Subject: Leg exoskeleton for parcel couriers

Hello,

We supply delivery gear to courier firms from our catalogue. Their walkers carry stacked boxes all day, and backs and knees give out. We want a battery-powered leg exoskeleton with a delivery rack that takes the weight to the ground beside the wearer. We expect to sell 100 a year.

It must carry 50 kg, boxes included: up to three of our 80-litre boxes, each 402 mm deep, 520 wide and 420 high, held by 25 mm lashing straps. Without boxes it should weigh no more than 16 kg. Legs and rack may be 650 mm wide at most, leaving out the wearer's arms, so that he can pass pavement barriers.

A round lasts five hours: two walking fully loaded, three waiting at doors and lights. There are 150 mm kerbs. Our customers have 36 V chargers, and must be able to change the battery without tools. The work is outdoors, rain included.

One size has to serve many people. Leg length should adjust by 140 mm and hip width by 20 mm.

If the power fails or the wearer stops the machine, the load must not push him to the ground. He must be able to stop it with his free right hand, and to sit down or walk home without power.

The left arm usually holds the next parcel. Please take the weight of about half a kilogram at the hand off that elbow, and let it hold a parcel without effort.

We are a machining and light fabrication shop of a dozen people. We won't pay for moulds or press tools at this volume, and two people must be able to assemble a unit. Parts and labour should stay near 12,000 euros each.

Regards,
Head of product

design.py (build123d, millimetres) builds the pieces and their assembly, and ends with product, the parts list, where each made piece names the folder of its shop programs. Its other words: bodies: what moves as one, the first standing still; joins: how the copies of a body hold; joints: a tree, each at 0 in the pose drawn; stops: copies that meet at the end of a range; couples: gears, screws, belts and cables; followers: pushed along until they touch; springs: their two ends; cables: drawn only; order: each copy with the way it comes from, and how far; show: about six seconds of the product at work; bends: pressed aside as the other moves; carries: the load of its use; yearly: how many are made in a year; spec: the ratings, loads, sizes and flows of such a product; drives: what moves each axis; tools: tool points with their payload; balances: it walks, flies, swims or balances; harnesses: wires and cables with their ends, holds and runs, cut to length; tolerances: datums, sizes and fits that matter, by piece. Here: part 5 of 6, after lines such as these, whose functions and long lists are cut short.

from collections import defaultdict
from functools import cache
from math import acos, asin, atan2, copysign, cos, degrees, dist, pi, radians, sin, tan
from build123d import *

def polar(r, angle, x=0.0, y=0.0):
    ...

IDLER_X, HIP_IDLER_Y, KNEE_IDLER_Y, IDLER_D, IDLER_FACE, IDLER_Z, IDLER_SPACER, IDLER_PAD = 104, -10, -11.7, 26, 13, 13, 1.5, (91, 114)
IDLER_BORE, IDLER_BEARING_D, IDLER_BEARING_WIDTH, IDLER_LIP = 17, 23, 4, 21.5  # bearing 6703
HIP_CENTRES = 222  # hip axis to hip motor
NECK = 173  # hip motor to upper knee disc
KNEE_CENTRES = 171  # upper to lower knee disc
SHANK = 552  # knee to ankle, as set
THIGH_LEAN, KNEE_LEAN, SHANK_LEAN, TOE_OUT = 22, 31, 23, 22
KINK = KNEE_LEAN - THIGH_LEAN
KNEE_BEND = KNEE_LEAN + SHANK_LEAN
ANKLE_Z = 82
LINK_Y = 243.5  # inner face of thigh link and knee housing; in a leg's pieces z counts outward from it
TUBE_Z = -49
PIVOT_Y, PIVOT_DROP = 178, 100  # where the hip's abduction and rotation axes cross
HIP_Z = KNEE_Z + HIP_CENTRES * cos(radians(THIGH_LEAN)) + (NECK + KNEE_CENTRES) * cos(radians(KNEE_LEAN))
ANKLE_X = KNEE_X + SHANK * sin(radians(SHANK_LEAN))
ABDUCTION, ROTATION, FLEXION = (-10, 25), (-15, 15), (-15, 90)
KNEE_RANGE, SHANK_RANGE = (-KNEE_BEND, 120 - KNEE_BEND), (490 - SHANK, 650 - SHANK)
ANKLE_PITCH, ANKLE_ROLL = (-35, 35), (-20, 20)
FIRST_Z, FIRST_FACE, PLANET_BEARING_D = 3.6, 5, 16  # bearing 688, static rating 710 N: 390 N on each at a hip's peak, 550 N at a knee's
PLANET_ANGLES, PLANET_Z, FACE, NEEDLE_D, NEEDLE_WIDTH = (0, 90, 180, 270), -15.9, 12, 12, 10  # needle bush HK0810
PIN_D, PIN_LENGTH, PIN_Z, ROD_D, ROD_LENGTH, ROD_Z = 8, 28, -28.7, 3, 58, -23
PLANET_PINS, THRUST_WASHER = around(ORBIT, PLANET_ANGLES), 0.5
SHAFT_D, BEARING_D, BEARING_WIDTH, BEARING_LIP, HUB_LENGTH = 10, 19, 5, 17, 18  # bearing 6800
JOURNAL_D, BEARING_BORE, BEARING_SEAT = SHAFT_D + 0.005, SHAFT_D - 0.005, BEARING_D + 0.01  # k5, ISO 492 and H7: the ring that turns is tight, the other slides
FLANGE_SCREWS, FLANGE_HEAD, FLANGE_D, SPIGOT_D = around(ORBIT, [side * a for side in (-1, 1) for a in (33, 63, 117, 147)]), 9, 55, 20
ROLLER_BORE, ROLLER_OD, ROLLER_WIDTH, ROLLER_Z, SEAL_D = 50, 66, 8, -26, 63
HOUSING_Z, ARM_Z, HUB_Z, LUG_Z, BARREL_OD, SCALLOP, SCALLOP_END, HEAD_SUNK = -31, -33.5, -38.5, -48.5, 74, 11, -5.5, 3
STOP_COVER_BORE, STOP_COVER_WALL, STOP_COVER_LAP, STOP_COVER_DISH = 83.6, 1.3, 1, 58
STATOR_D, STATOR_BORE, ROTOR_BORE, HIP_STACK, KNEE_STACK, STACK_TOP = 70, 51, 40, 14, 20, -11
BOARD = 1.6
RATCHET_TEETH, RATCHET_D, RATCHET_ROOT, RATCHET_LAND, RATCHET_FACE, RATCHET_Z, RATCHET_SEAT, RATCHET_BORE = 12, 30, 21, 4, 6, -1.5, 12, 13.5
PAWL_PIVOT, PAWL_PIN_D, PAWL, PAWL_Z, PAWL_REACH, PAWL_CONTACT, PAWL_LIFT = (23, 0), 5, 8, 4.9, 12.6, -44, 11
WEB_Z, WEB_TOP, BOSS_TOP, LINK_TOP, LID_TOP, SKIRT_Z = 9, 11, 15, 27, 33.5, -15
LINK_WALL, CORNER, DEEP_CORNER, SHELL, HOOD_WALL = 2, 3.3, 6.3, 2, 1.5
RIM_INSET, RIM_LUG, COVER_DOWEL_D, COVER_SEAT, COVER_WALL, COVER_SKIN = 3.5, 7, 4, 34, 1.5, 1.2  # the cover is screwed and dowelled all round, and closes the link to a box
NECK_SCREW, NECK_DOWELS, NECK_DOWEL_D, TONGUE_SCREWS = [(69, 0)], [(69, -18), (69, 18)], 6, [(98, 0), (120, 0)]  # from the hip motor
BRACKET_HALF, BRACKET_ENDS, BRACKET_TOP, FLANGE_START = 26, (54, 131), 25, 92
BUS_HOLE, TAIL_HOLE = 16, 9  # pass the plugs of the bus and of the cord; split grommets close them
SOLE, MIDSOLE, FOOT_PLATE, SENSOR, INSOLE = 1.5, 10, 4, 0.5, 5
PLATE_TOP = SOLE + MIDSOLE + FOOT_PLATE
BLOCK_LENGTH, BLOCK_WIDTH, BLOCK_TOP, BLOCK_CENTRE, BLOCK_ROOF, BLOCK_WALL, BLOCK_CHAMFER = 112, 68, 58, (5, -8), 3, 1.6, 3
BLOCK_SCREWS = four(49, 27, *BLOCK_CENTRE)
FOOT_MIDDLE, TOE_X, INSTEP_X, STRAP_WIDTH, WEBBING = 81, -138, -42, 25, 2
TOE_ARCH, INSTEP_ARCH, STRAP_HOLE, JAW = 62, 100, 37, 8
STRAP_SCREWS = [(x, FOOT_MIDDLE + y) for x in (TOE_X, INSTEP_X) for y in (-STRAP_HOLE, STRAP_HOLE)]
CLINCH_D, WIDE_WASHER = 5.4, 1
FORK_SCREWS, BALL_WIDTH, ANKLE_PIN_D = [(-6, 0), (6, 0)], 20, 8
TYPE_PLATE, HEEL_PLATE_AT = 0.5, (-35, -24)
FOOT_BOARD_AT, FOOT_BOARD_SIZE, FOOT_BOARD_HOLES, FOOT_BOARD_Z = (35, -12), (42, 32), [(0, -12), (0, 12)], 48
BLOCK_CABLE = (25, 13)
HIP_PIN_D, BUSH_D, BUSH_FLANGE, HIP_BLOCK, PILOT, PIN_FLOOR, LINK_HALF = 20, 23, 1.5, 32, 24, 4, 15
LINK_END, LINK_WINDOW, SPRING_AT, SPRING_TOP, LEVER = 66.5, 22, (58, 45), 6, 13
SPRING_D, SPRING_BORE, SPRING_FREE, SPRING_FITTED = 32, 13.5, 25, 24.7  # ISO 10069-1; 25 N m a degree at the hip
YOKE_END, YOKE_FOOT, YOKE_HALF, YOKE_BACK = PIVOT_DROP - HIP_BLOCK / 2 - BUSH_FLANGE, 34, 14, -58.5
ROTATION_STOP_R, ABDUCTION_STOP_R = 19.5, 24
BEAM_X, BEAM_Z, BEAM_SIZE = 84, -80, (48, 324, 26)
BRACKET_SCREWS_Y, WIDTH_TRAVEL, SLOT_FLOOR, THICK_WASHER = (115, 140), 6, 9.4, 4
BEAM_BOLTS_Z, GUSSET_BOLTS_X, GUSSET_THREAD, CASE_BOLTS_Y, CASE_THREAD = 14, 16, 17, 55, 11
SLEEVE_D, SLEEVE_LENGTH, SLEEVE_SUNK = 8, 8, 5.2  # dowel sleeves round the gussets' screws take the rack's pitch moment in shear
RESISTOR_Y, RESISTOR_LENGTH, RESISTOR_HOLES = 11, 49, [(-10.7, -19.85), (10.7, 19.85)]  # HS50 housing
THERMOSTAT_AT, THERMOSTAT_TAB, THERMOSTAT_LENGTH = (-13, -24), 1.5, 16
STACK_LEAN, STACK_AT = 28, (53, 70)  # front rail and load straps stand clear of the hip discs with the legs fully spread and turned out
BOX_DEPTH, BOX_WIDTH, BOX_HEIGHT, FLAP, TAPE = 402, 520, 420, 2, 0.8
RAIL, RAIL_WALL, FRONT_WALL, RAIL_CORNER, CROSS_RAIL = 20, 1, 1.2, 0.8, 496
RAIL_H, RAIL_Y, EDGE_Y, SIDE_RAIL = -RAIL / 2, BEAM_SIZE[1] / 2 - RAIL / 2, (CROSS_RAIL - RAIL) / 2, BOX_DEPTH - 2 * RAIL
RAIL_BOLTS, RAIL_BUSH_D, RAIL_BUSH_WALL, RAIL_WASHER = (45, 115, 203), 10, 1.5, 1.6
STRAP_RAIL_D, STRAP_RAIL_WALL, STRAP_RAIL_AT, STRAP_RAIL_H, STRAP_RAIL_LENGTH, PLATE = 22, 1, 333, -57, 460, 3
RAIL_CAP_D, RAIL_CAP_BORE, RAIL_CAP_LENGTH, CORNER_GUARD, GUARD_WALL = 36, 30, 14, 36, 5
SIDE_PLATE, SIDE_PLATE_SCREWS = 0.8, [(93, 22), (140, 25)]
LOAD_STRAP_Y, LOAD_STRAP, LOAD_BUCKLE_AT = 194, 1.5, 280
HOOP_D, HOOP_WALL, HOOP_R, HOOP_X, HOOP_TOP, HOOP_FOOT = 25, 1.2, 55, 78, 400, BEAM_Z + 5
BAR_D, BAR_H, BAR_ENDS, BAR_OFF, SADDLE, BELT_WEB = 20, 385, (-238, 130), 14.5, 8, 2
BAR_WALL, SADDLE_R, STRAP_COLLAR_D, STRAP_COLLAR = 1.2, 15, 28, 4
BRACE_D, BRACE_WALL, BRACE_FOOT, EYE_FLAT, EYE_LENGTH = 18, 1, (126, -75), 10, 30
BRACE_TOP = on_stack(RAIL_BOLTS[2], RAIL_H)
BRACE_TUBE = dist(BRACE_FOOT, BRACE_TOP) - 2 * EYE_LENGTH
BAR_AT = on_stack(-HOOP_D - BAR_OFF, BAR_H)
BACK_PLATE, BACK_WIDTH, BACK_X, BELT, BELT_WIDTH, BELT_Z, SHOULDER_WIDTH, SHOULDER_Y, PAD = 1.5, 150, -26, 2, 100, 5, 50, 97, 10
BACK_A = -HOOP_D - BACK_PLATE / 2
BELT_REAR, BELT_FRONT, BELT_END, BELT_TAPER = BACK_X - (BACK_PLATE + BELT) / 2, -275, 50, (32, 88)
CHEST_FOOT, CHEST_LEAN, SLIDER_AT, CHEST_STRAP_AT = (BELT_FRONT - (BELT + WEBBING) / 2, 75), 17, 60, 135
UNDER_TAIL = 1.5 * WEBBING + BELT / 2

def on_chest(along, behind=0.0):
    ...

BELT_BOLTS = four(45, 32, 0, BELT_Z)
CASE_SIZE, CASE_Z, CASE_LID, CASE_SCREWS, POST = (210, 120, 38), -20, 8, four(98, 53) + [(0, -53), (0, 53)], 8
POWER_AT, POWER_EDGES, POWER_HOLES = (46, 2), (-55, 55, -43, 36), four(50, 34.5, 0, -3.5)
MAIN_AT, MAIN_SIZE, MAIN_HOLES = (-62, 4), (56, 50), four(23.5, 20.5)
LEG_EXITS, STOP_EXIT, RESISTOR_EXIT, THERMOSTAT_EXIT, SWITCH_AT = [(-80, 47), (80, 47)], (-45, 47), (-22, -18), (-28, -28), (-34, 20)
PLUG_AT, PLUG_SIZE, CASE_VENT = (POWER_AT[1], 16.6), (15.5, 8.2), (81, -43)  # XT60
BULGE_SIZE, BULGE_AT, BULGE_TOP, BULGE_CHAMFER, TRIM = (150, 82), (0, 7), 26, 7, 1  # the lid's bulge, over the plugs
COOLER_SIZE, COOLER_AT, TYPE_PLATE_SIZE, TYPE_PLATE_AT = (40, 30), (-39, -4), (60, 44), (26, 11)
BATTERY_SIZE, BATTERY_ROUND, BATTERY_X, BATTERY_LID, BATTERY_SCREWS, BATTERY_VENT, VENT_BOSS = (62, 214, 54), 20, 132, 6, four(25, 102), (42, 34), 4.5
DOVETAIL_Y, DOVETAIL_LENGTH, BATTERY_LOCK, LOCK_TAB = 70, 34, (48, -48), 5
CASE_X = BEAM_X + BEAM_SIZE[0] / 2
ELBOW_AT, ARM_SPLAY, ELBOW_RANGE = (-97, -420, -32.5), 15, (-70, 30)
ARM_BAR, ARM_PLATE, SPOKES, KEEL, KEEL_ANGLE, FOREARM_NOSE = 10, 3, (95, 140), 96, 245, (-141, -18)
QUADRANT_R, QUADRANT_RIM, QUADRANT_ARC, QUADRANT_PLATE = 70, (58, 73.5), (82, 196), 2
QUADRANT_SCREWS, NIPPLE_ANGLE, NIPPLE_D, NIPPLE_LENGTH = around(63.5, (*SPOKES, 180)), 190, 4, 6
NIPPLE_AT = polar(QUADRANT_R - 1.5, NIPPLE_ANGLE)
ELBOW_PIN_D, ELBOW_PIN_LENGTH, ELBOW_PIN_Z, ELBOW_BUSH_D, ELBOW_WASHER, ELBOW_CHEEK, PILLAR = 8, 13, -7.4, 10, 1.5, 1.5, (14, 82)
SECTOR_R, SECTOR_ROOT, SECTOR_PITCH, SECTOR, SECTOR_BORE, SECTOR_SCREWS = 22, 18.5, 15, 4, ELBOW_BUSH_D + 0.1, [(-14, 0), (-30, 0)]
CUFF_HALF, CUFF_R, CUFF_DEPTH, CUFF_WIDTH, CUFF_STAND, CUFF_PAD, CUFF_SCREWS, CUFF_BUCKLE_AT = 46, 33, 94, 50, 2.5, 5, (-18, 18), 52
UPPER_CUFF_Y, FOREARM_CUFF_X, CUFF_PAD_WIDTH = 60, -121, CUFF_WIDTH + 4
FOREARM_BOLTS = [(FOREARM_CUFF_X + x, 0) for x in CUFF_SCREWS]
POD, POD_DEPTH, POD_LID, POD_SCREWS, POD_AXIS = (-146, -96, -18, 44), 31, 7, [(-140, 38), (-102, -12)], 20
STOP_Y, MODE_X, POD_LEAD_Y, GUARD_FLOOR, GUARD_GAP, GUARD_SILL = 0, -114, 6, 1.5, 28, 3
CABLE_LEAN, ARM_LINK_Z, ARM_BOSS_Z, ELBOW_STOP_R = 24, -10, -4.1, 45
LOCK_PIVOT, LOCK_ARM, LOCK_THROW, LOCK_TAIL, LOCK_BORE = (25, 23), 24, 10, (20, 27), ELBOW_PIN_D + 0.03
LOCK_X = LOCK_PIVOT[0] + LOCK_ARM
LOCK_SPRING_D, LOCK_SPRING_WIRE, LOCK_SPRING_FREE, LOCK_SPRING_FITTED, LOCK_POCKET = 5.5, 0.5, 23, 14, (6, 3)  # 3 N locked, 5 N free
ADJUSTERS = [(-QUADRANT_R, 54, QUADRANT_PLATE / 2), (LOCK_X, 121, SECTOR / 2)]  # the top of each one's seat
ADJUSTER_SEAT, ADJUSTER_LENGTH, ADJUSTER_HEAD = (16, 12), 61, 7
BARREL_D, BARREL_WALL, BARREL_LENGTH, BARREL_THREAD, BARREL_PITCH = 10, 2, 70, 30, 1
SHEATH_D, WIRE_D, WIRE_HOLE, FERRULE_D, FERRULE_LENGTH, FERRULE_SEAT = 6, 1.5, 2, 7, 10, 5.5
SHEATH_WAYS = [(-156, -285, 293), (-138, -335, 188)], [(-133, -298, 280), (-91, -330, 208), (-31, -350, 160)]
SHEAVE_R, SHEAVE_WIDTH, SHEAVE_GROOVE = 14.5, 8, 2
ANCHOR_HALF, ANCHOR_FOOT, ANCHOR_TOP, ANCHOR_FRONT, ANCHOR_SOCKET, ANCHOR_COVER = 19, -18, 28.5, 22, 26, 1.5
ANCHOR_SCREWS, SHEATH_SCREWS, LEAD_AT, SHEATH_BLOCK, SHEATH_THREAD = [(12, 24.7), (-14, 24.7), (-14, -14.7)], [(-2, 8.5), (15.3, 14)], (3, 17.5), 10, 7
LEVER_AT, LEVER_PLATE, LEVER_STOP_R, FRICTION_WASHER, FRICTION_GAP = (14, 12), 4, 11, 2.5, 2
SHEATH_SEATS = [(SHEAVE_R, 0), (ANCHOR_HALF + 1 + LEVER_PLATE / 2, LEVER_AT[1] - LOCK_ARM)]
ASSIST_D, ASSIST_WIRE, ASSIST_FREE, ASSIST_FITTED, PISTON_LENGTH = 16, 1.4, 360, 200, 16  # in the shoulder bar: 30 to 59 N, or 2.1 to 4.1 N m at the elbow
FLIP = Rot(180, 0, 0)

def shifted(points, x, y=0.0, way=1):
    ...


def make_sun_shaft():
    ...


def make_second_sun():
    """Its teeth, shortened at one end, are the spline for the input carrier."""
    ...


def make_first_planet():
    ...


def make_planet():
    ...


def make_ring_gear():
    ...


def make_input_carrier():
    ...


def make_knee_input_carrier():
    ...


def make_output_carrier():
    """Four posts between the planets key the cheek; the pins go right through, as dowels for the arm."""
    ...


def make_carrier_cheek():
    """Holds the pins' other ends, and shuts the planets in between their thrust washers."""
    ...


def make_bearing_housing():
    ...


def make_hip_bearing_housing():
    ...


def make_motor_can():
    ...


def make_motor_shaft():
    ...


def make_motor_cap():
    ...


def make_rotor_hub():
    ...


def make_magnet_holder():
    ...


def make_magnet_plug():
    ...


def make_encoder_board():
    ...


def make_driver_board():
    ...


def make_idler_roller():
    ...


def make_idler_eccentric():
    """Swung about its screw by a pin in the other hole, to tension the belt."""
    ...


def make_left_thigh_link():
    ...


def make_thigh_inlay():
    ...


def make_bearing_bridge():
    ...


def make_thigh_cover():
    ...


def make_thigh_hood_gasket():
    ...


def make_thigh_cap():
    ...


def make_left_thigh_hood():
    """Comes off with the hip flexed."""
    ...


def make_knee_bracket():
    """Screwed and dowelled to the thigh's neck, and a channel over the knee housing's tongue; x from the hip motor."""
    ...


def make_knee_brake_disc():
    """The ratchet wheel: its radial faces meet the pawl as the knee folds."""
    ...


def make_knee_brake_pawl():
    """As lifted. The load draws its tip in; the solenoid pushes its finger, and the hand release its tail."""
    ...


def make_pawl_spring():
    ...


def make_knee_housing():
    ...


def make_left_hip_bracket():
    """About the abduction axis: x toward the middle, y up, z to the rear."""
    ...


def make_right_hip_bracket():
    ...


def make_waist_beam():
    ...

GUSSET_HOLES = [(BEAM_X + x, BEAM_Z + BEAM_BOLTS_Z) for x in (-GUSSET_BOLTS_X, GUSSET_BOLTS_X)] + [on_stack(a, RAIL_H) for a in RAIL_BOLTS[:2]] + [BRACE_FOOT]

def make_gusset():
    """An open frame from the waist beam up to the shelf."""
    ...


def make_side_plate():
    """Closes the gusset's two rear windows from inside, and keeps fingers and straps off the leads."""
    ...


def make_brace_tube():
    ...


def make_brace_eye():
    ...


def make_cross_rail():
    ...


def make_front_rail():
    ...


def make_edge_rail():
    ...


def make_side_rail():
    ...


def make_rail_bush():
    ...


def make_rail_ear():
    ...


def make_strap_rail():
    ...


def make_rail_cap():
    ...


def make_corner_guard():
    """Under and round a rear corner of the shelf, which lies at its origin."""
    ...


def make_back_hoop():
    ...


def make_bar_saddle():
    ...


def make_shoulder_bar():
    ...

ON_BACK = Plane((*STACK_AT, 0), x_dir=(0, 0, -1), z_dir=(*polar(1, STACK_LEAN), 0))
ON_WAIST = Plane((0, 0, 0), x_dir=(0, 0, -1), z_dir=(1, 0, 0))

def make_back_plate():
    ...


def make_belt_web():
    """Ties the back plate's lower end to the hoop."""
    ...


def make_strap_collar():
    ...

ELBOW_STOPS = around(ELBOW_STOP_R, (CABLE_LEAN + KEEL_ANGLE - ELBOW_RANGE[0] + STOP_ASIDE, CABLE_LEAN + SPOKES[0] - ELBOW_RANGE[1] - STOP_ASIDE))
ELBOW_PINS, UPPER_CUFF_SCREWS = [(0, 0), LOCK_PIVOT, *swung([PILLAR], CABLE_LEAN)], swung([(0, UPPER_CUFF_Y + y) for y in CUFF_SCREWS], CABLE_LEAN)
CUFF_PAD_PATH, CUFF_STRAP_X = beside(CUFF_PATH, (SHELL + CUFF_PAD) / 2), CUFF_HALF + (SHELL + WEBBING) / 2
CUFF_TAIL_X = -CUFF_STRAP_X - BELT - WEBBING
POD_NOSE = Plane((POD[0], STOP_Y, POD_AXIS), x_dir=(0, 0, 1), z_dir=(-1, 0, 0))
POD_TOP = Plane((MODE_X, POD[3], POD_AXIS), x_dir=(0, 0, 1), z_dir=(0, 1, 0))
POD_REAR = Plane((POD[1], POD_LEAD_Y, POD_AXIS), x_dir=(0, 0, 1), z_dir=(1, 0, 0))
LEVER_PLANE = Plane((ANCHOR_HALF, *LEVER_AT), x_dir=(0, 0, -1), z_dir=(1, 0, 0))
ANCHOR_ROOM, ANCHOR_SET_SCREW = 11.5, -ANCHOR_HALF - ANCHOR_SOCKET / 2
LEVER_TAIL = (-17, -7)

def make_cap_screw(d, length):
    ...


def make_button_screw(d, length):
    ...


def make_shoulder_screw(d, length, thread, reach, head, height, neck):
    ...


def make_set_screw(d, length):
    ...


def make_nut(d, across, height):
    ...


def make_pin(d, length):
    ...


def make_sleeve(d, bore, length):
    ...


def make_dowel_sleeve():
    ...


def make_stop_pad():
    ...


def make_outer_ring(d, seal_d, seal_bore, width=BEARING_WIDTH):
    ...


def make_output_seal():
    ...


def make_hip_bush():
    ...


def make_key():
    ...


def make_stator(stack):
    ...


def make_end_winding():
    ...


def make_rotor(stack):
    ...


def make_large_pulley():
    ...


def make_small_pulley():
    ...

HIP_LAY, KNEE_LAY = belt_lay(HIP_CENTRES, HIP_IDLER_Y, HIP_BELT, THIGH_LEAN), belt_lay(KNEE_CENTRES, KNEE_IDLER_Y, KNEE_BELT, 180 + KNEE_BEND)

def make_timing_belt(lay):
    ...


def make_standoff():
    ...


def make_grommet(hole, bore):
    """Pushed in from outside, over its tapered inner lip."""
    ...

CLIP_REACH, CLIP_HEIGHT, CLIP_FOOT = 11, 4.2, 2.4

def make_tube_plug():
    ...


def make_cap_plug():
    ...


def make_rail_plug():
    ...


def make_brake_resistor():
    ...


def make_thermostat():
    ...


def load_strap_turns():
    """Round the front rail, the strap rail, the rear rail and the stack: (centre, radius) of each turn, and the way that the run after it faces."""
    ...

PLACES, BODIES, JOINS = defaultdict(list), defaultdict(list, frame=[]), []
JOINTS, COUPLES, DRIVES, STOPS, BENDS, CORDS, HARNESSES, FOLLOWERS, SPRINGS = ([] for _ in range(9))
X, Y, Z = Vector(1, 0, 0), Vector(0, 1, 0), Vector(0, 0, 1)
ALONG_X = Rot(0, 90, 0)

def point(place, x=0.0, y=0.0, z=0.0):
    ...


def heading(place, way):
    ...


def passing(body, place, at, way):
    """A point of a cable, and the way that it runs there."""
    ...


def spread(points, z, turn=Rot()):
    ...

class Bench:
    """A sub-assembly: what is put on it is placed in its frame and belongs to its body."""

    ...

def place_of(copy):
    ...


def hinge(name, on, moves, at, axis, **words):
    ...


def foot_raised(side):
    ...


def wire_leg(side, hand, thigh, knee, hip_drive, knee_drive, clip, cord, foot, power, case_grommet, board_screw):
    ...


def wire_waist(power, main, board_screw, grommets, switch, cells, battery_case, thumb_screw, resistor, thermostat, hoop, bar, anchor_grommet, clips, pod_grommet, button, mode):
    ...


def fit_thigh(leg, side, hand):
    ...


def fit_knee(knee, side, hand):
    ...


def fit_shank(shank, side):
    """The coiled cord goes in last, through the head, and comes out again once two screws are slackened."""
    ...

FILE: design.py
def fit_foot(leg, side, hand):
    ankle = Pos(ANKLE_X, -hand * (LINK_Y + TUBE_Z), 0)
    heel = Bench(f"{side} heel", f"{side} foot", ankle * Rot(0, 0, hand * TOE_OUT))
    handed = lambda points: [(x, hand * y) for x, y in points]
    lying = lambda z, thickness: Pos(0, 0, z) if hand > 0 else Pos(0, 0, z + thickness) * FLIP
    block = heel.put(f"{side.title()} heel block")
    fork = heel.at(ankle * Pos(0, 0, ANKLE_Z) * Rot(0, 0, 90 - hand * 90))
    fork.put("Ankle fork")
    fork.put("Cap screw M5x12", spread(FORK_SCREWS, BLOCK_TOP - BLOCK_ROOF - ANKLE_Z, FLIP), -Z)
    heel.put("Heel plate", Pos(*handed([HEEL_PLATE_AT])[0], BLOCK_TOP), glue=block)
    grommet = heel.put("Tail grommet", Pos(*handed([BLOCK_CABLE])[0], BLOCK_TOP - SHELL), press=block)
    board_place = Pos(*handed([FOOT_BOARD_AT])[0], FOOT_BOARD_Z) * FLIP
    board = heel.put("Foot board", board_place, -Z)
    heel.put("Cap screw M2x6", [board_place * p for p in spread(FOOT_BOARD_HOLES, BOARD)], -Z)
    foot = leg.at(heel.frame, heel.body)
    foot.take(heel, -Z)
    pin = leg.at(fork.frame, heel.body).put("Ankle pin", Pos(0, BALL_WIDTH / 2, 0) * Rot(90, 0, 0), -Y)

    tread = Bench(f"{side} tread", heel.body, heel.frame)
    plate = tread.put("Foot plate", lying(SOLE + MIDSOLE, FOOT_PLATE))
    tread.put("Clinch nut", spread(handed(STRAP_SCREWS), SOLE + MIDSOLE, FLIP), -Z, press=plate)
    tread.put("Sole", lying(0, SOLE), -Z, glue=tread.put("Midsole", lying(SOLE, MIDSOLE), -Z, glue=plate))
    sensor = tread.put("Sole sensor", lying(PLATE_TOP, SENSOR), glue=plate)
    tread.put("Insole", lying(PLATE_TOP + SENSOR, INSOLE), glue=sensor)
    for piece, x, height in (("Toe strap", TOE_X, TOE_ARCH), ("Instep strap", INSTEP_X, INSTEP_ARCH)):
        arch = Pos(x, hand * FOOT_MIDDLE, PLATE_TOP) * Plane.YZ.location * Rot(0, 90 - hand * 90, 0)
        binding = Bench(f"{side} {piece.lower()}", heel.body, heel.frame * arch)
        buckle = binding.put("Ratchet buckle", Pos(0, height + WEBBING / 2, 0))
        for half in (piece, f"{piece} tail"):
            binding.put(half, way="threaded", clamp=buckle)
        tread.take(binding, Z)
        for fixing, z in (("Wide washer M4", PLATE_TOP + WEBBING), ("Button screw M4x10", PLATE_TOP + WEBBING + WIDE_WASHER)):
            tread.put(fixing, spread(handed([p for p in STRAP_SCREWS if p[0] == x]), z), [12 * Z, -22 * X, -hand * 60 * Y])
    foot.take(tread, [-2 * Z, hand * 70 * Y])
    foot.put("Button screw M4x12", spread(handed(BLOCK_SCREWS), SOLE + MIDSOLE, FLIP), -Z)
    return board, sensor, grommet, pin, heel.frame


def fit_hip_pin(pilot):
    pilot.put("Hip pin", travel=80)
    pilot.put("Cap screw M6x16", Pos(0, 0, PIN_FLOOR), travel=90)


def fit_leg(frame, side, hand, bracket):
    """hand: 1 left, -1 right."""
    hip = Plane((0, -hand * LINK_Y, HIP_Z), x_dir=-Z, z_dir=-hand * Y).location
    leg = Bench(f"{side} leg", f"{side} thigh", hip * Rot(0, 0, -hand * THIGH_LEAN))
    neck = leg.at(leg.frame * Pos(HIP_CENTRES, 0) * Rot(0, 0, -hand * KINK))
    knee = Bench(f"{side} knee unit", leg.body, neck.frame * Pos(NECK + KNEE_CENTRES, 0) * Rot(0, 0, 180))
    shank = Bench(f"{side} shank", f"{side} shank", knee.frame * Rot(0, 0, hand * (180 + KNEE_BEND)))
    cross = Bench(f"{side} hip link", f"{side} hip link", Pos(0, -hand * PIVOT_Y, HIP_Z - PIVOT_DROP))
    yoke = Bench(f"{side} yoke", f"{side} yoke", hip)
    hinge(f"{side} abduction", "frame", cross.body, point(cross.frame, BEAM_X), -hand * X, range=ABDUCTION, holds_by="load", after=foot_raised(side))
    hinge(f"{side} rotation", cross.body, yoke.body, point(cross.frame), hand * Z, range=ROTATION, holds_by="load")
    hinge(f"{side} hip", yoke.body, leg.body, point(hip, z=ROLLER_Z + ROLLER_WIDTH / 2), Y, range=FLEXION)
    hinge(f"{side} knee", leg.body, shank.body, point(knee.frame, z=ROLLER_Z + ROLLER_WIDTH / 2), -Y, range=KNEE_RANGE)

    hip_drive = fit_thigh(leg, side, hand)
    neck.put("Dowel 6x14", spread(NECK_DOWELS, WEB_Z), press=hip_drive[0][-1])
    neck.put("Knee bracket")
    neck.put("Button screw M10x20", spread(NECK_SCREW, BRACKET_TOP))
    knee_drive = fit_knee(knee, side, hand)
    neck.take(knee, X)
    neck.put("Button screw M8x20", spread(TONGUE_SCREWS, BRACKET_TOP))
    fork = yoke.put("Hip yoke", way=-Z)
    link = cross.put(f"{side.title()} hip link")
    cross.put("Hip bush", Pos(0, 0, HIP_BLOCK / 2), press=link)
    cross.put("Hip bush", Pos(0, 0, -HIP_BLOCK / 2) * FLIP, -Z, press=link)
    swing_stop = cross.put("Stop pin 8x20", Pos(LINK_END - 13, 0, -ABDUCTION_STOP_R) * ALONG_X, X, press=link)
    spring = cross.put("Hip spring", Pos(SPRING_AT[0], hand * SPRING_AT[1], SPRING_TOP - SPRING_FITTED), press=link)
    pivot = yoke.at(cross.frame)
    turn_stop = pivot.put("Stop pin 6x20", Pos(0, -hand * ROTATION_STOP_R, HIP_BLOCK / 2 - 5), -Z, press=fork)
    pivot.take(cross, [-8 * Z, hand * 90 * Y])
    fit_hip_pin(pivot.at(cross.frame * Pos(0, 0, HIP_BLOCK / 2 + BUSH_FLANGE + PILOT) * FLIP))
    flange = leg.at(hip, yoke.body)
    flange.take(yoke, -Z)
    flange.put("Cap screw M5x14", spread(FLANGE_SCREWS, ARM_Z, FLIP), -Z)
    flange.put("Hip stop cover", way=-Z)
    clip = flange.put("Cable clip", Pos(0, 0, YOKE_BACK - STOP_COVER_WALL) * FLIP, -Z)
    flange.put("Button screw M4x10", Pos(0, 0, YOKE_BACK - STOP_COVER_WALL - 2.4) * FLIP, -Z)
    cord = fit_shank(shank, side)
    JOINTS.append({"name": f"{side} ankle", "type": "ball", "on": f"{side} lower shank", "moves": f"{side} foot", "at": point(shank.frame, SHANK, 0, TUBE_Z), "axis": list(Y),
                   "range": {"turn": ANKLE_PITCH, "tilt": ANKLE_ROLL, "lean": ANKLE_ROLL}, "holds_by": "load", "after": foot_raised(side)})
    leg.take(shank, -Z)
    hub = leg.at(shank.frame, shank.body)
    hub.put("Cap screw M5x14", spread(FLANGE_SCREWS, ARM_Z, FLIP), -Z)
    hub.put("Knee stop cover", way=-Z)
    hub.put("Wide washer M4", Pos(0, 0, HUB_Z - STOP_COVER_WALL) * FLIP, -Z)
    hub.put("Button screw M4x10", Pos(0, 0, HUB_Z - STOP_COVER_WALL - WIDE_WASHER) * FLIP, -Z)
    foot = fit_foot(leg, side, hand)

    hanging = frame.at(cross.frame, cross.body)
    hanging.take(leg, [-10 * X, -hand * 12 * Y, -400 * Z])
    fit_hip_pin(hanging.at(cross.frame * Pos(LINK_END - PILOT, 0, 0) * ALONG_X))
    BENDS.append([spring, bracket])
    STOPS.extend({"joint": f"{side} abduction", "at": end, "between": [swing_stop, bracket]} for end in ABDUCTION)
    STOPS.extend({"joint": f"{side} rotation", "at": end, "between": [turn_stop, link]} for end in ROTATION)
    return side, hand, leg.frame, knee.frame, hip_drive, knee_drive, clip, cord, foot


WAIST = Pos(0, 0, HIP_Z)
SIDE = WAIST * Plane.XZ.location
SHELF = WAIST * Pos(STACK_AT[0], 0, STACK_AT[1]) * Rot(0, -STACK_LEAN, 0)
CASE = WAIST * Pos(CASE_X, 0, CASE_Z) * Plane.YZ.location
ELBOW = WAIST * Pos(ELBOW_AT) * Rot(-ARM_SPLAY, 0, 0) * Plane.XZ.location

ANCHOR = WAIST * Plane((BAR_AT[0], BAR_ENDS[0] - ANCHOR_HALF, BAR_AT[1] - SHEAVE_R), x_dir=-Y, z_dir=-X).location
ACROSS = Rot(90, 0, 0)


def fit_rack(frame, beam):
    rack = Bench("rack", "frame", SHELF)
    front = rack.put("Front rail", Pos(RAIL / 2, CROSS_RAIL / 2, RAIL_H) * ACROSS)
    sides = rack.put("Side rail", [Pos(RAIL, y, RAIL_H) * ALONG_X for y in (-RAIL_Y, RAIL_Y)], weld=front)
    edges = rack.put("Edge rail", [Pos(RAIL, y, RAIL_H) * ALONG_X for y in (-EDGE_Y, EDGE_Y)], weld=front)
    rear = rack.put("Cross rail", Pos(BOX_DEPTH - RAIL / 2, CROSS_RAIL / 2, RAIL_H) * ACROSS, weld=sides + edges)
    ears = [rack.put("Rail ear", Pos(STRAP_RAIL_AT, side * (EDGE_Y - (RAIL + PLATE) / 2) + PLATE / 2, RAIL_H) * ACROSS, -Z, weld=edge) for side, edge in zip((-1, 1), edges)]
    bar = rack.put("Strap rail", Pos(STRAP_RAIL_AT, STRAP_RAIL_LENGTH / 2, STRAP_RAIL_H) * ACROSS, Y, 480, weld=ears)
    hoop = rack.at(WAIST).put("Back hoop", way=-X, weld=front)
    saddles = rack.at(SIDE).put("Bar saddle", [Pos(*BAR_AT, y - SADDLE / 2) * Rot(0, 0, STACK_LEAN) for y in (-HOOP_R, HOOP_R)], -X, weld=hoop)
    webs = rack.at(SIDE).put("Belt web", [Pos(0, 0, y - BELT_WEB / 2) for y in (-HOOP_R, HOOP_R)], -X, weld=hoop)
    plate = rack.at(SIDE).put("Back plate", way=-X, weld=[hoop, *webs])
    shoulder = rack.at(SIDE).put("Shoulder bar", Pos(*BAR_AT, -BAR_ENDS[1]) * Rot(0, 0, STACK_LEAN), Z, 320, glue=saddles)
    along_bar = rack.at(place_of(shoulder))
    along_bar.put("Set screw M4x5", [Pos(-BAR_D / 2 - 5, 0, BAR_ENDS[1] + y) * Rot(0, -90, 0) for y in (-HOOP_R, HOOP_R)], -X)
    for reach in (SHOULDER_Y + side * (SHOULDER_WIDTH + STRAP_COLLAR + 1) / 2 for side in (-1, 1)):
        for hand in (1, -1):
            along_bar.put("Strap collar", Pos(0, 0, BAR_ENDS[1] + hand * reach - STRAP_COLLAR / 2), hand * Z, 220, glue=shoulder)
    for member, y in zip(sides, (-RAIL_Y, RAIL_Y)):
        rack.put("Rail bush", [Pos(a, y + RAIL / 2, RAIL_H) * ACROSS for a in RAIL_BOLTS], -Y * copysign(1, y), glue=member)
    rack.at(place_of(shoulder) * FLIP).put("Tube plug", press=shoulder)
    frame.take(rack, Z)
    for hand in (1, -1):
        shelf, outward = frame.at(SHELF), Rot(hand * 90, 0, 0)
        rail_end = frame.at(SHELF * Pos(STRAP_RAIL_AT, -hand * STRAP_RAIL_LENGTH / 2, STRAP_RAIL_H) * outward)
        rail_end.put("Cap plug", Pos(0, 0, RAIL_CAP_LENGTH), press=rail_end.put("Rail cap", glue=bar))
        shelf.put("Rail plug", Pos(RAIL / 2, -hand * CROSS_RAIL / 2, RAIL_H) * outward, -hand * Y, press=front)
        shelf.put("Corner guard", Pos(BOX_DEPTH, -hand * CROSS_RAIL / 2) * Rot(0, 0, -45 - hand * 45), -Z, glue=rear)
        flank_side, face, out = frame.at(SIDE), BEAM_SIZE[1] / 2, hand * Z
        facing = lambda points, y, way=1: spread(points, hand * y, Rot() if hand * way > 0 else FLIP)
        flank_side.put("Dowel sleeve", facing(GUSSET_HOLES[:2], face - SLEEVE_SUNK), out, press=beam)
        cheek = Bench(f"gusset {hand + 2}", "frame", SIDE)
        cheek.put("Gusset", Pos(0, 0, hand * (face + PLATE / 2) - PLATE / 2))
        cheek.put("Side plate", Pos(0, 0, hand * (face - SIDE_PLATE / 2) - SIDE_PLATE / 2), -out)
        cheek.put("Button screw M4x10", facing(SIDE_PLATE_SCREWS, face + PLATE), out)
        cheek.put("Lock nut M4", facing(SIDE_PLATE_SCREWS, face - SIDE_PLATE, -1), -out)
        flank_side.take(cheek, [15 * out, 400 * X])
        flank_side.put("Washer M6", facing(GUSSET_HOLES[:2], face + PLATE), out)
        flank_side.put("Cap screw M6x20", facing(GUSSET_HOLES[:2], face + PLATE + RAIL_WASHER), out)
        flank_side.put("Brace spacer", facing([BRACE_TOP], face), out, 25)
        lean = degrees(atan2(BRACE_TOP[0] - BRACE_FOOT[0], BRACE_TOP[1] - BRACE_FOOT[1]))
        brace = Bench(f"brace {hand + 2}", "frame", WAIST * Pos(BRACE_FOOT[0], -hand * (face + PLATE + EYE_FLAT / 2), BRACE_FOOT[1]) * Rot(0, lean, 0))
        strut = brace.put("Brace tube", Pos(0, 0, EYE_LENGTH))
        brace.put("Brace eye", way=-Z, glue=strut)
        brace.put("Brace eye", Pos(0, 0, BRACE_TUBE + 2 * EYE_LENGTH) * FLIP, glue=strut)
        flank_side.take(brace, [15 * out, Vector(40, -80), 120 * out])
        flank_side.put("Washer M6", facing([BRACE_FOOT], face + PLATE + EYE_FLAT), out)
        flank_side.put("Cap screw M6x25", facing([BRACE_FOOT], face + PLATE + EYE_FLAT + RAIL_WASHER), out)
        flank_side.put("Washer M6", facing(GUSSET_HOLES[2:4] + [BRACE_TOP], face - RAIL, -1), -out, 25)
        for bolt, at in (("Cap screw M6x35", GUSSET_HOLES[2:4]), ("Cap screw M6x45", [BRACE_TOP])):  # from inside, where the key has room
            flank_side.put(bolt, facing(at, face - RAIL - RAIL_WASHER, -1), -out, 55)
        for fixing, off in (("Washer M6", 0), ("Lock nut M6", RAIL_WASHER)):
            flank_side.put(fixing, facing([BRACE_FOOT], face - off, -1), -out, 25)
            flank_side.put(fixing, facing(GUSSET_HOLES[2:4], face + PLATE + off) + facing([BRACE_TOP], face + PLATE + EYE_FLAT + off), out, 25)
    return hoop, shoulder, plate, sides


def fit_electrics(frame):
    box = Bench("control box", "frame", CASE)
    case = box.put("Control case")
    leg_grommets = box.put("Bus grommet", spread(LEG_EXITS, 0), -Z, press=case)
    small_grommets = box.put("Small grommet", spread([STOP_EXIT, RESISTOR_EXIT, THERMOSTAT_EXIT], 0), -Z, press=case)
    box.at(CASE * Pos(CASE_SIZE[0] / 2, *PLUG_AT) * Plane.YZ.location).put("Plug gasket", glue=case)
    back = frame.at(CASE)
    back.take(box, Z, 130)
    bolts = [(y, BEAM_Z + BEAM_BOLTS_Z - CASE_Z) for y in (-CASE_BOLTS_Y, CASE_BOLTS_Y)]
    back.put("Washer M5", spread(bolts, 5))
    back.put("Cap screw M5x14", spread(bolts, 6), travel=80)
    boards = [back.put(piece, Pos(*at, SHELL + POST)) for piece, at in (("Power board", POWER_AT), ("Main board", MAIN_AT))]
    screws = back.put("Tapping screw", spread(shifted(POWER_HOLES, *POWER_AT) + shifted(MAIN_HOLES, *MAIN_AT), SHELL + POST + BOARD))
    wall = frame.at(CASE * Pos(-CASE_SIZE[0] / 2, *SWITCH_AT) * Rot(0, -90, 0))
    wall.put("Switch plate", Rot(0, 0, 90), travel=35, glue=case)
    switch = wall.put("Power switch", Pos(0, 0, TRIM), travel=35)
    wall.put("Panel nut", Pos(0, 0, -SHELL - 4), [-24 * Z, 60 * X])
    back.put("Control lid gasket", Pos(0, 0, CASE_SIZE[2]), glue=case)
    door = Bench("control lid", "frame", CASE * Pos(0, 0, CASE_SIZE[2]))
    cover = door.put("Control lid")
    door.put("Insert M5", Pos(*BATTERY_LOCK, CASE_LID), press=cover)
    door.put("Vent plug", Pos(*CASE_VENT, CASE_LID), glue=cover)
    for fitting, at in (("Lid bezel", (0, 0)), ("Cooler", COOLER_AT), ("Type plate", TYPE_PLATE_AT)):
        door.put(fitting, Pos(*at, BULGE_TOP), glue=cover)
    back.take(door, Z)
    back.put("Tapping screw", spread(CASE_SCREWS, CASE_SIZE[2] + 2))

    battery = Bench("battery", "frame", WAIST * Pos(BATTERY_X, 0, CASE_Z - CASE_SIZE[1] / 2 - BATTERY_LID - BATTERY_SIZE[2]))
    battery_case = battery.put("Battery case")
    cells = battery.put("Cell pack", travel=90, glue=battery_case)
    battery.put("Vent plug", Pos(BATTERY_SIZE[0] / 2 + VENT_BOSS, *BATTERY_VENT) * ALONG_X, X, glue=battery_case)
    battery.put("Battery lid", Pos(0, 0, BATTERY_SIZE[2]), glue=battery_case)
    battery.put("Tapping screw", spread(BATTERY_SCREWS, BATTERY_SIZE[2] + 2))
    frame.take(battery, X)
    thumb = back.put("Thumb screw", Pos(*BATTERY_LOCK, CASE_SIZE[2] + CASE_LID + LOCK_TAB))
    return boards, screws[0], leg_grommets, small_grommets, switch, cells, battery_case, thumb


def fit_harness(frame, plate, bar):
    waist, back = frame.at(SIDE * ON_WAIST.location), frame.at(SIDE * ON_BACK.location)
    girdle = Bench("belt", "frame", WAIST)
    buckle = girdle.at(waist.frame).put("Belt buckle", Pos(0, BELT_Z, BELT_FRONT - BELT / 2) * FLIP)
    belt = girdle.put("Waist belt", Pos(0, 0, BELT_Z), "threaded", clamp=buckle)
    frame.take(girdle, -X)
    back.put("Back pad", Pos(0, 0, BACK_A - BACK_PLATE / 2 - PAD), -Z, glue=plate)
    waist.put("Lumbar pad", Pos(0, 0, BELT_REAR - BELT / 2 - PAD), -Z, glue=belt)
    for turn, way in ((Rot(), -Y), (FLIP, Y)):
        frame.put("Hip pad", Pos(0, 0, BELT_Z) * turn, [Vector(-2, 0) + 4 * way, -120 * Z], glue=belt)
    yoke, straps = frame.at(SIDE), []
    chest = lambda along: Plane((*on_chest(along), 0), x_dir=(*polar(1, 90 + CHEST_LEAN), 0), z_dir=(*polar(-1, CHEST_LEAN), 0)).location
    for y in (SHOULDER_Y, -SHOULDER_Y):
        slider = yoke.put("Shoulder buckle", Pos(0, 0, y) * chest(SLIDER_AT), -X)
        straps.append(yoke.put("Shoulder strap", Pos(0, 0, y), "threaded", clamp=slider, tie=bar))
        yoke.put("Shoulder pad", Pos(0, 0, y), Z * copysign(1, y), glue=straps[-1])
        yoke.put("Shoulder strap tail", Pos(0, 0, y), "threaded", clamp=slider, sew=belt)
    across = yoke.at(SIDE * chest(CHEST_STRAP_AT) * Pos(0, 0, -UNDER_TAIL) * Rot(0, 0, -90))
    clasp = across.put("Chest buckle")
    for turn, shoulder_strap in zip((Rot(), Rot(0, 180, 0)), straps):
        across.put("Chest strap", turn * Pos(0, 0, BELT / 2), "threaded", clamp=clasp, sew=shoulder_strap)
    waist.put("Wide washer M4", spread(BELT_BOLTS, BELT_REAR - BELT / 2, FLIP), -Z, 30)
    waist.put("Button screw M4x12", spread(BELT_BOLTS, BELT_REAR - BELT / 2 - WIDE_WASHER, FLIP), -Z, 30)
    waist.put("Lock nut M4", spread(BELT_BOLTS, BACK_X + BACK_PLATE / 2), Z, 30)


def fit_cuff(bench, where, screw):
    cuff = Bench(f"{bench.body} cuff", bench.body, bench.frame * where)
    shell = cuff.put("Cuff shell")
    cuff.put("Cuff pad", glue=shell)
    buckle = cuff.put("Cuff buckle", Plane(((CUFF_TAIL_X - CUFF_STRAP_X) / 2, CUFF_BUCKLE_AT, 0), x_dir=Y, z_dir=-X).location)
    cuff.put("Cuff strap", way="threaded", clamp=buckle, glue=shell)
    bench.take(cuff, -Z)
    bench.at(cuff.frame).put(screw, [Pos(0, CUFF_STAND + SHELL, z) * Rot(-90, 0, 0) for z in CUFF_SCREWS], Y)


def fit_elbow():
    """Gives the unit, and where its two cables and its lead end."""
    unit = Bench("elbow unit", "left upper arm", ELBOW)
    leaning, forearm, upward = unit.at(ELBOW * Rot(0, 0, -CABLE_LEAN)), Bench("left forearm", "left forearm", ELBOW), Rot(-90, 0, 0)
    link = leaning.put("Upper arm link")
    dowels = leaning.put("Dowel 4x12", spread(ELBOW_STOPS, ARM_LINK_Z), press=link)
    leaning.put("Elbow pin", spread(ELBOW_PINS, ELBOW_PIN_Z))
    leaning.put("Button screw M4x8", spread(ELBOW_PINS, ARM_LINK_Z, FLIP), -Z)
    fit_cuff(unit, Pos(0, UPPER_CUFF_Y, ARM_LINK_Z) * upward, "Button screw M4x10")

    truss = forearm.put("Forearm frame", Pos(0, 0, -ARM_PLATE))
    forearm.put("Elbow bush", Pos(0, 0, -ARM_PLATE), -Z, press=truss)
    forearm.put("Elbow sector")
    forearm.put("Button screw M4x8", spread(SECTOR_SCREWS, -ARM_PLATE, FLIP), -Z)
    forearm.put("Quadrant core")
    forearm.put("Cable nipple", Pos(*NIPPLE_AT, (QUADRANT_PLATE - NIPPLE_LENGTH) / 2))
    forearm.put("Quadrant flange", Pos(0, 0, QUADRANT_PLATE))
    forearm.put("Sunk screw M3x8", spread(QUADRANT_SCREWS, 2 * QUADRANT_PLATE))
    forearm.at(ELBOW * Plane(FOREARM_NOSE, x_dir=Vector(polar(KEEL, KEEL_ANGLE)) - Vector(FOREARM_NOSE)).location).put("Forearm skid", way=-Y, glue=truss)
    fit_cuff(forearm, Pos(FOREARM_CUFF_X, 0, -ARM_PLATE) * Rot(0, 0, -90) * upward, "Button screw M4x16")
    case = forearm.put("Button case")
    forearm.put("Lock nut M4", spread(FOREARM_BOLTS, SHELL))
    nose, top, rear = (forearm.at(ELBOW * wall.location) for wall in (POD_NOSE, POD_TOP, POD_REAR))
    mode = top.put("Mode button", travel=35)
    top.put("Panel nut", Pos(0, 0, -SHELL - 4), [-22 * Z, 50 * X])
    nose.put("Stop guard")
    stop = nose.put("Stop button", Pos(0, 0, GUARD_FLOOR))
    nose.put("Panel nut", Pos(0, 0, -SHELL - 4), [-16 * Z, 50 * X])
    grommet = rear.put("Small grommet", Pos(0, 0, -SHELL), travel=15, press=case)
    unit.take(forearm, Z)

    leaning.put("Elbow pawl", body="left elbow pawl")
    on_tail = lambda y: Pos(LOCK_X, y, SECTOR / 2) * upward
    nipple = leaning.put("Cable nipple", on_tail(LOCK_TAIL[0] - NIPPLE_LENGTH), body="left elbow pawl")
    spring = leaning.put("Lock spring", on_tail(LOCK_TAIL[1]))
    leaning.put("Elbow washer", spread(ELBOW_PINS[:2], SECTOR))
    face = ELBOW_PIN_Z + ELBOW_PIN_LENGTH + ELBOW_CHEEK
    cheek = unit.put("Elbow cheek", Pos(0, 0, face - ELBOW_CHEEK))
    unit.put("Cheek plate", Pos(0, 0, face), glue=cheek)
    leaning.put("Button screw M4x8", Pos(*LOCK_PIVOT, face))
    clips = unit.put("Small cable clip", [Pos(*PILLAR, face) * Rot(0, 0, 180), Pos(0, 0, face) * Rot(0, 0, 135)])
    unit.put("Button screw M4x10", spread([PILLAR, (0, 0)], face + CLIP_FOOT))
    ferrules = []
    for seat in ADJUSTERS:
        adjuster = Bench(f"adjuster {len(ferrules) + 1}", unit.body, leaning.frame * Pos(seat) * upward)
        barrel = adjuster.put("Adjuster barrel", Pos(0, 0, ADJUSTER_LENGTH - ADJUSTER_HEAD - BARREL_LENGTH))
        adjuster.put("Adjuster cap", Pos(0, 0, ADJUSTER_LENGTH) * FLIP, glue=barrel)
        adjuster.put("Adjuster collar", way=-Z)
        unit.at(adjuster.frame).take(adjuster, Z, 30)
        ferrules.append(unit.at(adjuster.frame).put("Sheath ferrule", Pos(0, 0, ADJUSTER_LENGTH - FERRULE_SEAT)))

    hinge("left elbow", unit.body, forearm.body, point(ELBOW), heading(ELBOW, -Z), range=ELBOW_RANGE, holds_by="load")
    hinge("left elbow pawl", unit.body, "left elbow pawl", point(leaning.frame, *LOCK_PIVOT, SECTOR / 2), heading(ELBOW, -Z))
    STOPS.extend({"joint": "left elbow", "at": end, "between": [truss, dowel]} for end, dowel in zip(ELBOW_RANGE, dowels))
    SPRINGS.append({"copy": spring, "from": ["left elbow pawl", point(place_of(spring))], "to": [unit.body, point(place_of(spring), z=LOCK_SPRING_FITTED)]})
    round_quadrant = [passing(body, ELBOW * Rot(0, 0, angle), (r, 0, QUADRANT_PLATE / 2), Y) for body, angle, r in ((unit.body, 180 - CABLE_LEAN, QUADRANT_R), (forearm.body, NIPPLE_ANGLE, QUADRANT_R - 0.5))]
    return unit, ferrules, (round_quadrant, [passing("left elbow pawl", place_of(nipple), (0, 0, NIPPLE_LENGTH / 2), -Z)]), (clips, grommet, stop, mode)


def fit_anchor(frame, bar):
    """The spring and its piston go into the shoulder bar, and the anchor closes it."""
    inside = frame.at(ANCHOR * Pos(-ANCHOR_HALF, SHEAVE_R) * Rot(0, -90, 0))
    plunger = Bench("spring piston", "left elbow spring", inside.frame * Pos(0, 0, ASSIST_FITTED))
    plunger.put("Spring piston")
    far_nipple = plunger.put("Cable nipple", Pos(0, 0, PISTON_LENGTH))
    inside.take(plunger, -Z, ASSIST_FITTED + 40)
    spring = inside.put("Assist spring", way=-Z, travel=ASSIST_FITTED + 20)

    anchor = Bench("shoulder anchor", "frame", ANCHOR)
    body = anchor.put("Anchor body")
    anchor.put("Sheave", way=-Z, body="left elbow sheave")
    anchor.put("Pawl pin", Pos(0, 0, SHEAVE_WIDTH / 2 + 0.1) * FLIP, -Z)
    under, side = anchor.at(ANCHOR * Plane.XZ.offset(-ANCHOR_FOOT).location), anchor.at(ANCHOR * LEVER_PLANE.location)
    block = under.put("Sheath block")
    under.put("Button screw M3x8", spread(SHEATH_SCREWS, SHELL))
    grommet = under.put("Small grommet", Pos(LEAD_AT), press=block)
    ferrules = under.put("Sheath ferrule", spread(SHEATH_SEATS, SHEATH_BLOCK - FERRULE_SEAT))
    dowel = side.put("Dowel 4x12", Pos(0, -LEVER_STOP_R, -7), press=body)
    side.put("Washer M5")
    lever = side.put("Lock lever", Pos(0, 0, 1), body="left elbow lock")
    nipple = side.put("Cable nipple", Pos(LOCK_ARM, LEVER_TAIL[1], 1 + LEVER_PLATE / 2) * Rot(-90, 0, 0), Y, body="left elbow lock")
    rubber = side.put("Friction washer", Pos(0, 0, 1 + LEVER_PLATE + (FRICTION_GAP - FRICTION_WASHER) / 2))
    side.put("Wide washer M5", Pos(0, 0, 1 + LEVER_PLATE + FRICTION_GAP))
    side.put("Pawl pin")
    inside.take(anchor, -Z)
    frame.at(ANCHOR).put("Set screw M4x5", Pos(ANCHOR_SET_SCREW, SHEAVE_R + BAR_D / 2 + 5) * Rot(-90, 0, 0), Y, 15)

    JOINTS.append({"name": plunger.body, "type": "slide", "on": "frame", "moves": plunger.body, "at": point(plunger.frame, z=PISTON_LENGTH / 2), "axis": list(Y)})
    hinge("left elbow sheave", "frame", "left elbow sheave", point(ANCHOR), X)
    hinge("left elbow lock", "frame", "left elbow lock", point(side.frame, z=1 + LEVER_PLATE / 2), Y, range=(0, LOCK_THROW), holds_by=[rubber, lever])
    STOPS.extend({"joint": "left elbow lock", "at": end, "between": [lever, dowel]} for end in (0, LOCK_THROW))
    SPRINGS.append({"copy": spring, "from": ["frame", point(inside.frame)], "to": [plunger.body, point(plunger.frame)]})
    over_sheave = [passing(plunger.body, place_of(far_nipple), (0, 0, NIPPLE_LENGTH / 2), -Z), passing("frame", ANCHOR, (0, SHEAVE_R), X), passing("frame", ANCHOR, (SHEAVE_R, 0), -Y)]
    return ferrules, (over_sheave, [passing("left elbow lock", place_of(nipple), (0, 0, NIPPLE_LENGTH / 2), -Z)]), grommet


def fit_arm(frame, bar):
    """Two Bowden cables run from the anchor: by the front one the spring lifts the forearm, by the rear one the lever works the elbow's pawl."""
    upper_ferrules, upper_ends, grommet = fit_anchor(frame, bar)
    unit, lower_ferrules, lower_ends, lead = fit_elbow()
    frame.take(unit, -Y)
    for top, foot, start, end, way in zip(upper_ferrules, lower_ferrules, upper_ends, lower_ends, SHEATH_WAYS):
        mouths = [passing("frame", place_of(top), (0, 0, z), Z) for z in (1, FERRULE_LENGTH)] + [passing(unit.body, place_of(foot), (0, 0, z), -Z) for z in (FERRULE_LENGTH, 1)]
        spots = [mouths[1][1], *(point(WAIST, *p) for p in way), mouths[2][1]]
        sheath = mouths[:2] + [[unit.body, here, list((Vector(onward) - Vector(before)).normalized())] for before, here, onward in zip(spots, spots[1:], spots[2:])] + mouths[2:]
        CORDS.append({"d": SHEATH_D, "finish": "black rubber", "through": sheath})
        CORDS.append({"d": WIRE_D, "finish": "stainless steel", "through": start + sheath + end})
    COUPLES.append({"follows": "left elbow spring", "drive": "left elbow", "ratio": radians(QUADRANT_R), "cable": True})
    COUPLES.append({"follows": "left elbow pawl", "drive": "left elbow lock", "ratio": 1, "cable": True})
    JOINTS.append({"name": "left shoulder", "type": "ball", "on": "frame", "moves": unit.body, "at": point(place_of(upper_ferrules[0]), z=FERRULE_LENGTH), "axis": list(Y), "slack": True, "holds_by": "load"})
    return grommet, *lead


def fit_exoskeleton():
    frame = Bench("exoskeleton", "frame", WAIST)
    beam = frame.at(WAIST * Pos(BEAM_X, 0, BEAM_Z))
    member = beam.put("Waist beam")
    resistor = beam.put("Brake resistor", Pos(0, RESISTOR_Y, BEAM_SIZE[2]))
    beam.put("Button screw M3x6", spread(shifted(RESISTOR_HOLES, 0, RESISTOR_Y), BEAM_SIZE[2] + 2))
    thermostat = beam.put("Thermostat", Pos(*THERMOSTAT_AT, BEAM_SIZE[2]))
    beam.put("Button screw M3x6", Pos(*THERMOSTAT_AT, BEAM_SIZE[2] + THERMOSTAT_TAB))
    brackets = {}
    for side, hand in (("left", 1), ("right", -1)):
        aside = Bench(f"{side} hip bracket", "frame", WAIST * Pos(LINK_END + BUSH_FLANGE, -hand * PIVOT_Y, -PIVOT_DROP) * Plane.YZ.location)
        brackets[side] = aside.put(f"{side.title()} hip bracket")
        aside.put("Hip bush", Pos(0, 0, HIP_BLOCK), press=brackets[side])
        aside.put("Hip bush", FLIP, -Z, press=brackets[side])
        frame.take(aside, -Z)
        for fixing, z in (("Thick washer M8", SLOT_FLOOR), ("Cap screw M8x25", SLOT_FLOOR + THICK_WASHER)):
            beam.put(fixing, [Pos(0, -hand * y, z) for y in BRACKET_SCREWS_Y])
    hoop, bar, plate, side_rails = fit_rack(frame, member)
    legs = [fit_leg(frame, side, hand, brackets[side]) for side, hand in (("left", 1), ("right", -1))]
    fit_harness(frame, plate, bar)
    arm = fit_arm(frame, bar)
    (power, main), board_screw, leg_grommets, *electrics = fit_electrics(frame)
    for leg, grommet in zip(legs, leg_grommets):
        wire_leg(*leg, power, grommet, board_screw)
    wire_waist(power, main, board_screw, *electrics, resistor, thermostat, hoop, bar, *arm)
    pod, anchor = frame.at(ELBOW * Pos(0, 0, POD_DEPTH), "left forearm"), frame.at(ANCHOR * Pos(0, 0, ANCHOR_FRONT))
    pod.put("Button lid")
    pod.put("Tapping screw", spread(POD_SCREWS, 2))
    anchor.put("Anchor cover")
    anchor.put("Button screw M3x6", spread(ANCHOR_SCREWS, ANCHOR_COVER))
    load = frame.at(SHELF)
    boxes = [load.put("Base box", rests=[*side_rails, hoop])]
    for level in (1, 2):
        boxes.append(load.put("Delivery box", Pos(0, 0, level * BOX_HEIGHT), rests=boxes[-1]))
    (((x, z), radius), *_), (facing, *_) = load_strap_turns()
    for y in (-LOAD_STRAP_Y, LOAD_STRAP_Y):
        load.put("Cam buckle", Pos(x, y, z) * Rot(0, 90 - facing, 0) * Pos(-LOAD_BUCKLE_AT, 0, radius), -Z)
        load.put("Load strap", Pos(0, y, 0), "wound", tie="Strap rail-1")
    return frame.steps


def copies(piece, shape):
    return [place * shape for place in PLACES[piece]]


ORDER = fit_exoskeleton()

if __name__ == "__main__":
    assembly = Compound(children=[
        *copies("Waist beam", make_waist_beam()),  # Waist beam
        *copies("Brake resistor", make_brake_resistor()),  # Brake resistor
        *copies("Thermostat", make_thermostat()),  # Thermostat
        *copies("Button screw M3x8", make_button_screw(3, 8)),  # Button screw M3x8
        *copies("Button screw M3x6", make_button_screw(3, 6)),  # Button screw M3x6
        *copies("Left hip bracket", make_left_hip_bracket()),  # Left hip bracket
        *copies("Hip bush", make_hip_bush()),  # Hip bush
        *copies("Thick washer M8", make_sleeve(21, 8.4, THICK_WASHER)),  # Thick washer M8
        *copies("Cap screw M8x25", make_cap_screw(8, 25)),  # Cap screw M8x25
        *copies("Right hip bracket", make_right_hip_bracket()),  # Right hip bracket
        *copies("Cross rail", make_cross_rail()),  # Cross rail
        *copies("Front rail", make_front_rail()),  # Front rail
        *copies("Side rail", make_side_rail()),  # Side rail
        *copies("Edge rail", make_edge_rail()),  # Edge rail
        *copies("Corner guard", make_corner_guard()),  # Corner guard
        *copies("Rail plug", make_rail_plug()),  # Rail plug
        *copies("Cap plug", make_cap_plug()),  # Cap plug
        *copies("Side plate", make_side_plate()),  # Side plate
        *copies("Rail bush", make_rail_bush()),  # Rail bush
        *copies("Rail ear", make_rail_ear()),  # Rail ear
        *copies("Strap rail", make_strap_rail()),  # Strap rail

        *copies("Back hoop", make_back_hoop()),  # Back hoop
        *copies("Tube plug", make_tube_plug()),  # Tube plug
        *copies("Shoulder bar", make_shoulder_bar()),  # Shoulder bar
        *copies("Bar saddle", make_bar_saddle()),  # Bar saddle
        *copies("Strap collar", make_strap_collar()),  # Strap collar
        *copies("Belt web", make_belt_web()),  # Belt web
        *copies("Back plate", make_back_plate()),  # Back plate
        *copies("Rail cap", make_rail_cap()),  # Rail cap
        *copies("Gusset", make_gusset()),  # Gusset
        *copies("Dowel sleeve", make_dowel_sleeve()),  # Dowel sleeve
        *copies("Cap screw M6x20", make_cap_screw(6, 20)),  # Cap screw M6x20
        *copies("Cap screw M6x16", make_cap_screw(6, 16)),  # Cap screw M6x16
        *copies("Cap screw M6x35", make_cap_screw(6, 35)),  # Cap screw M6x35
        *copies("Brace spacer", make_sleeve(14, 6.4, PLATE)),  # Brace spacer
        *copies("Brace tube", make_brace_tube()),  # Brace tube
        *copies("Brace eye", make_brace_eye()),  # Brace eye
        *copies("Cap screw M6x25", make_cap_screw(6, 25)),  # Cap screw M6x25
        *copies("Cap screw M6x45", make_cap_screw(6, 45)),  # Cap screw M6x45
        *copies("Washer M6", make_sleeve(12, 6.4, RAIL_WASHER)),  # Washer M6
        *copies("Lock nut M6", make_nut(6, 10, 7)),  # Lock nut M6
        *copies("Left thigh link", make_left_thigh_link()),  # Left thigh link
        *copies("Ball bearing outer ring", make_outer_ring(BEARING_D, 16.6, 13)),  # Ball bearing outer ring
        *copies("Ball bearing inner ring", make_sleeve(12.9, BEARING_BORE, BEARING_WIDTH)),  # Ball bearing inner ring
        *copies("Planet bearing outer ring", make_outer_ring(PLANET_BEARING_D, 13.9, 10.7)),  # Planet bearing outer ring
        *copies("Planet bearing inner ring", make_sleeve(10.6, PIN_D, BEARING_WIDTH)),  # Planet bearing inner ring
        *copies("Input carrier", make_input_carrier()),  # Input carrier
        *copies("Knee input carrier", make_knee_input_carrier()),  # Knee input carrier
        *copies("First planet", make_first_planet()),  # First planet
        *copies("Second sun", make_second_sun()),  # Second sun
        *copies("Sun shaft", make_sun_shaft()),  # Sun shaft
        *copies("Key", make_key()),  # Key
        *copies("Large pulley", make_large_pulley()),  # Large pulley
        *copies("Small pulley", make_small_pulley()),  # Small pulley
        *copies("Idler roller", make_idler_roller()),  # Idler roller
        *copies("Idler eccentric", make_idler_eccentric()),  # Idler eccentric
        *copies("Idler spacer", make_sleeve(19, IDLER_BORE + 0.1, IDLER_SPACER)),  # Idler spacer
        *copies("Idler bearing outer ring", make_outer_ring(IDLER_BEARING_D, 21.4, 18.9, IDLER_BEARING_WIDTH)),  # Idler bearing outer ring
        *copies("Idler bearing inner ring", make_sleeve(18.8, IDLER_BORE, IDLER_BEARING_WIDTH)),  # Idler bearing inner ring
        *copies("Button screw M3x16", make_button_screw(3, 16)),  # Button screw M3x16
        *copies("Hip belt", make_timing_belt(HIP_LAY)),  # Hip belt
        *copies("Dowel 2.5x8", make_pin(2.5, 8)),  # Dowel 2.5x8
        *copies("Bearing bridge", make_bearing_bridge()),  # Bearing bridge
        *copies("Button screw M3x20", make_button_screw(3, 20)),  # Button screw M3x20
        *copies("Ring gear", make_ring_gear()),  # Ring gear
        *copies("Planet", make_planet()),  # Planet
        *copies("Needle bush", make_sleeve(NEEDLE_D, PIN_D + 0.03, NEEDLE_WIDTH)),  # Needle bush
        *copies("Motor shaft", make_motor_shaft()),  # Motor shaft
        *copies("Motor can", make_motor_can()),  # Motor can
        *copies("Stator", make_stator(HIP_STACK)),  # Stator
        *copies("Rotor hub", make_rotor_hub()),  # Rotor hub
        *copies("End winding", make_end_winding()),  # End winding
        *copies("Rotor", make_rotor(HIP_STACK)),  # Rotor
        *copies("Motor cap", make_motor_cap()),  # Motor cap
        *copies("Magnet plug", make_magnet_plug()),  # Magnet plug
        *copies("Encoder magnet", make_pin(6, 2.5)),  # Encoder magnet
        *copies("Encoder spacer 4 mm", make_sleeve(4.5, 2.2, 4)),  # Encoder spacer 4 mm
        *copies("Encoder board", make_encoder_board()),  # Encoder board
        *copies("Cap screw M2x12", make_cap_screw(2, 12)),  # Cap screw M2x12
        *copies("Cap screw M3x45", make_cap_screw(3, 45)),  # Cap screw M3x45
        *copies("Bearing housing", make_bearing_housing()),  # Bearing housing
        *copies("Stop pad", make_stop_pad()),  # Stop pad
        *copies("Output bearing outer ring", make_sleeve(ROLLER_OD, 57.06, ROLLER_WIDTH)),  # Output bearing outer ring
        *copies("Output bearing inner ring", make_sleeve(57, ROLLER_BORE, ROLLER_WIDTH)),  # Output bearing inner ring
        *copies("Output seal", make_output_seal()),  # Output seal
        *copies("Output carrier", make_output_carrier()),  # Output carrier
        *copies("Planet pin", make_pin(PIN_D, PIN_LENGTH)),  # Planet pin
        *copies("Carrier cheek", make_carrier_cheek()),  # Carrier cheek
        *copies("Thrust washer", make_sleeve(16, PIN_D + 0.1, THRUST_WASHER)),  # Thrust washer
        *copies("Sun washer", make_sleeve(6, ROD_D + 0.1, THRUST_WASHER)),  # Sun washer
        *copies("Hip bearing housing", make_hip_bearing_housing()),  # Hip bearing housing
        *copies("Cap screw M3x35", make_cap_screw(3, 35)),  # Cap screw M3x35
        *copies("Encoder rod", make_pin(ROD_D - 0.025, ROD_LENGTH)),  # Encoder rod
        *copies("Magnet holder", make_magnet_holder()),  # Magnet holder
        *copies("Encoder spacer 6 mm", make_sleeve(4.5, 2.2, 6)),  # Encoder spacer 6 mm
        *copies("Driver board", make_driver_board()),  # Driver board
        *copies("Standoff", make_standoff()),  # Standoff
        *copies("Left thigh hood", make_left_thigh_hood()),  # Left thigh hood
        *copies("Large grommet", make_grommet(9, 6)),  # Large grommet
        *copies("Bus grommet", make_grommet(BUS_HOLE, 6)),  # Bus grommet
        *copies("Tail grommet", make_grommet(TAIL_HOLE, 3.5)),  # Tail grommet
        *copies("Thigh hood gasket", make_thigh_hood_gasket()),  # Thigh hood gasket
        *copies("Thigh cover", make_thigh_cover()),  # Thigh cover
        *copies("Thigh inlay", make_thigh_inlay()),  # Thigh inlay
        *copies("Dowel 4x12", make_pin(COVER_DOWEL_D, 12)),  # Dowel 4x12
        *copies("Cap screw M3x14", make_cap_screw(3, 14)),  # Cap screw M3x14
        *copies("Thigh cap", make_thigh_cap()),  # Thigh cap
        *copies("Knee bracket", make_knee_bracket()),  # Knee bracket
        *copies("Dowel 6x14", make_pin(NECK_DOWEL_D, 14)),  # Dowel 6x14
        *copies("Button screw M10x20", make_button_screw(10, 20)),  # Button screw M10x20
        *copies("Button screw M8x20", make_button_screw(8, 20)),  # Button screw M8x20
        *copies("Knee housing", make_knee_housing()),  # Knee housing
        *copies("Dowel 4x10", make_pin(COVER_DOWEL_D, 10)),  # Dowel 4x10
        *copies("Knee belt", make_timing_belt(KNEE_LAY)),  # Knee belt
        *copies("Knee brake disc", make_knee_brake_disc()),  # Knee brake disc
        *copies("Tolerance ring", make_sleeve(RATCHET_BORE + 0.04, RATCHET_SEAT - 0.04, RATCHET_FACE)),  # Tolerance ring
        *copies("Knee brake pawl", make_knee_brake_pawl()),  # Knee brake pawl
        *copies("Pawl pin", make_shoulder_screw(PAWL_PIN_D, PAWL + 0.2, 4, 7, 9, 4, 1.5)),  # Pawl pin
        *copies("Pawl spring", make_pawl_spring()),  # Pawl spring
        *copies("Set screw M4x5", make_set_screw(4, 5)),  # Set screw M4x5
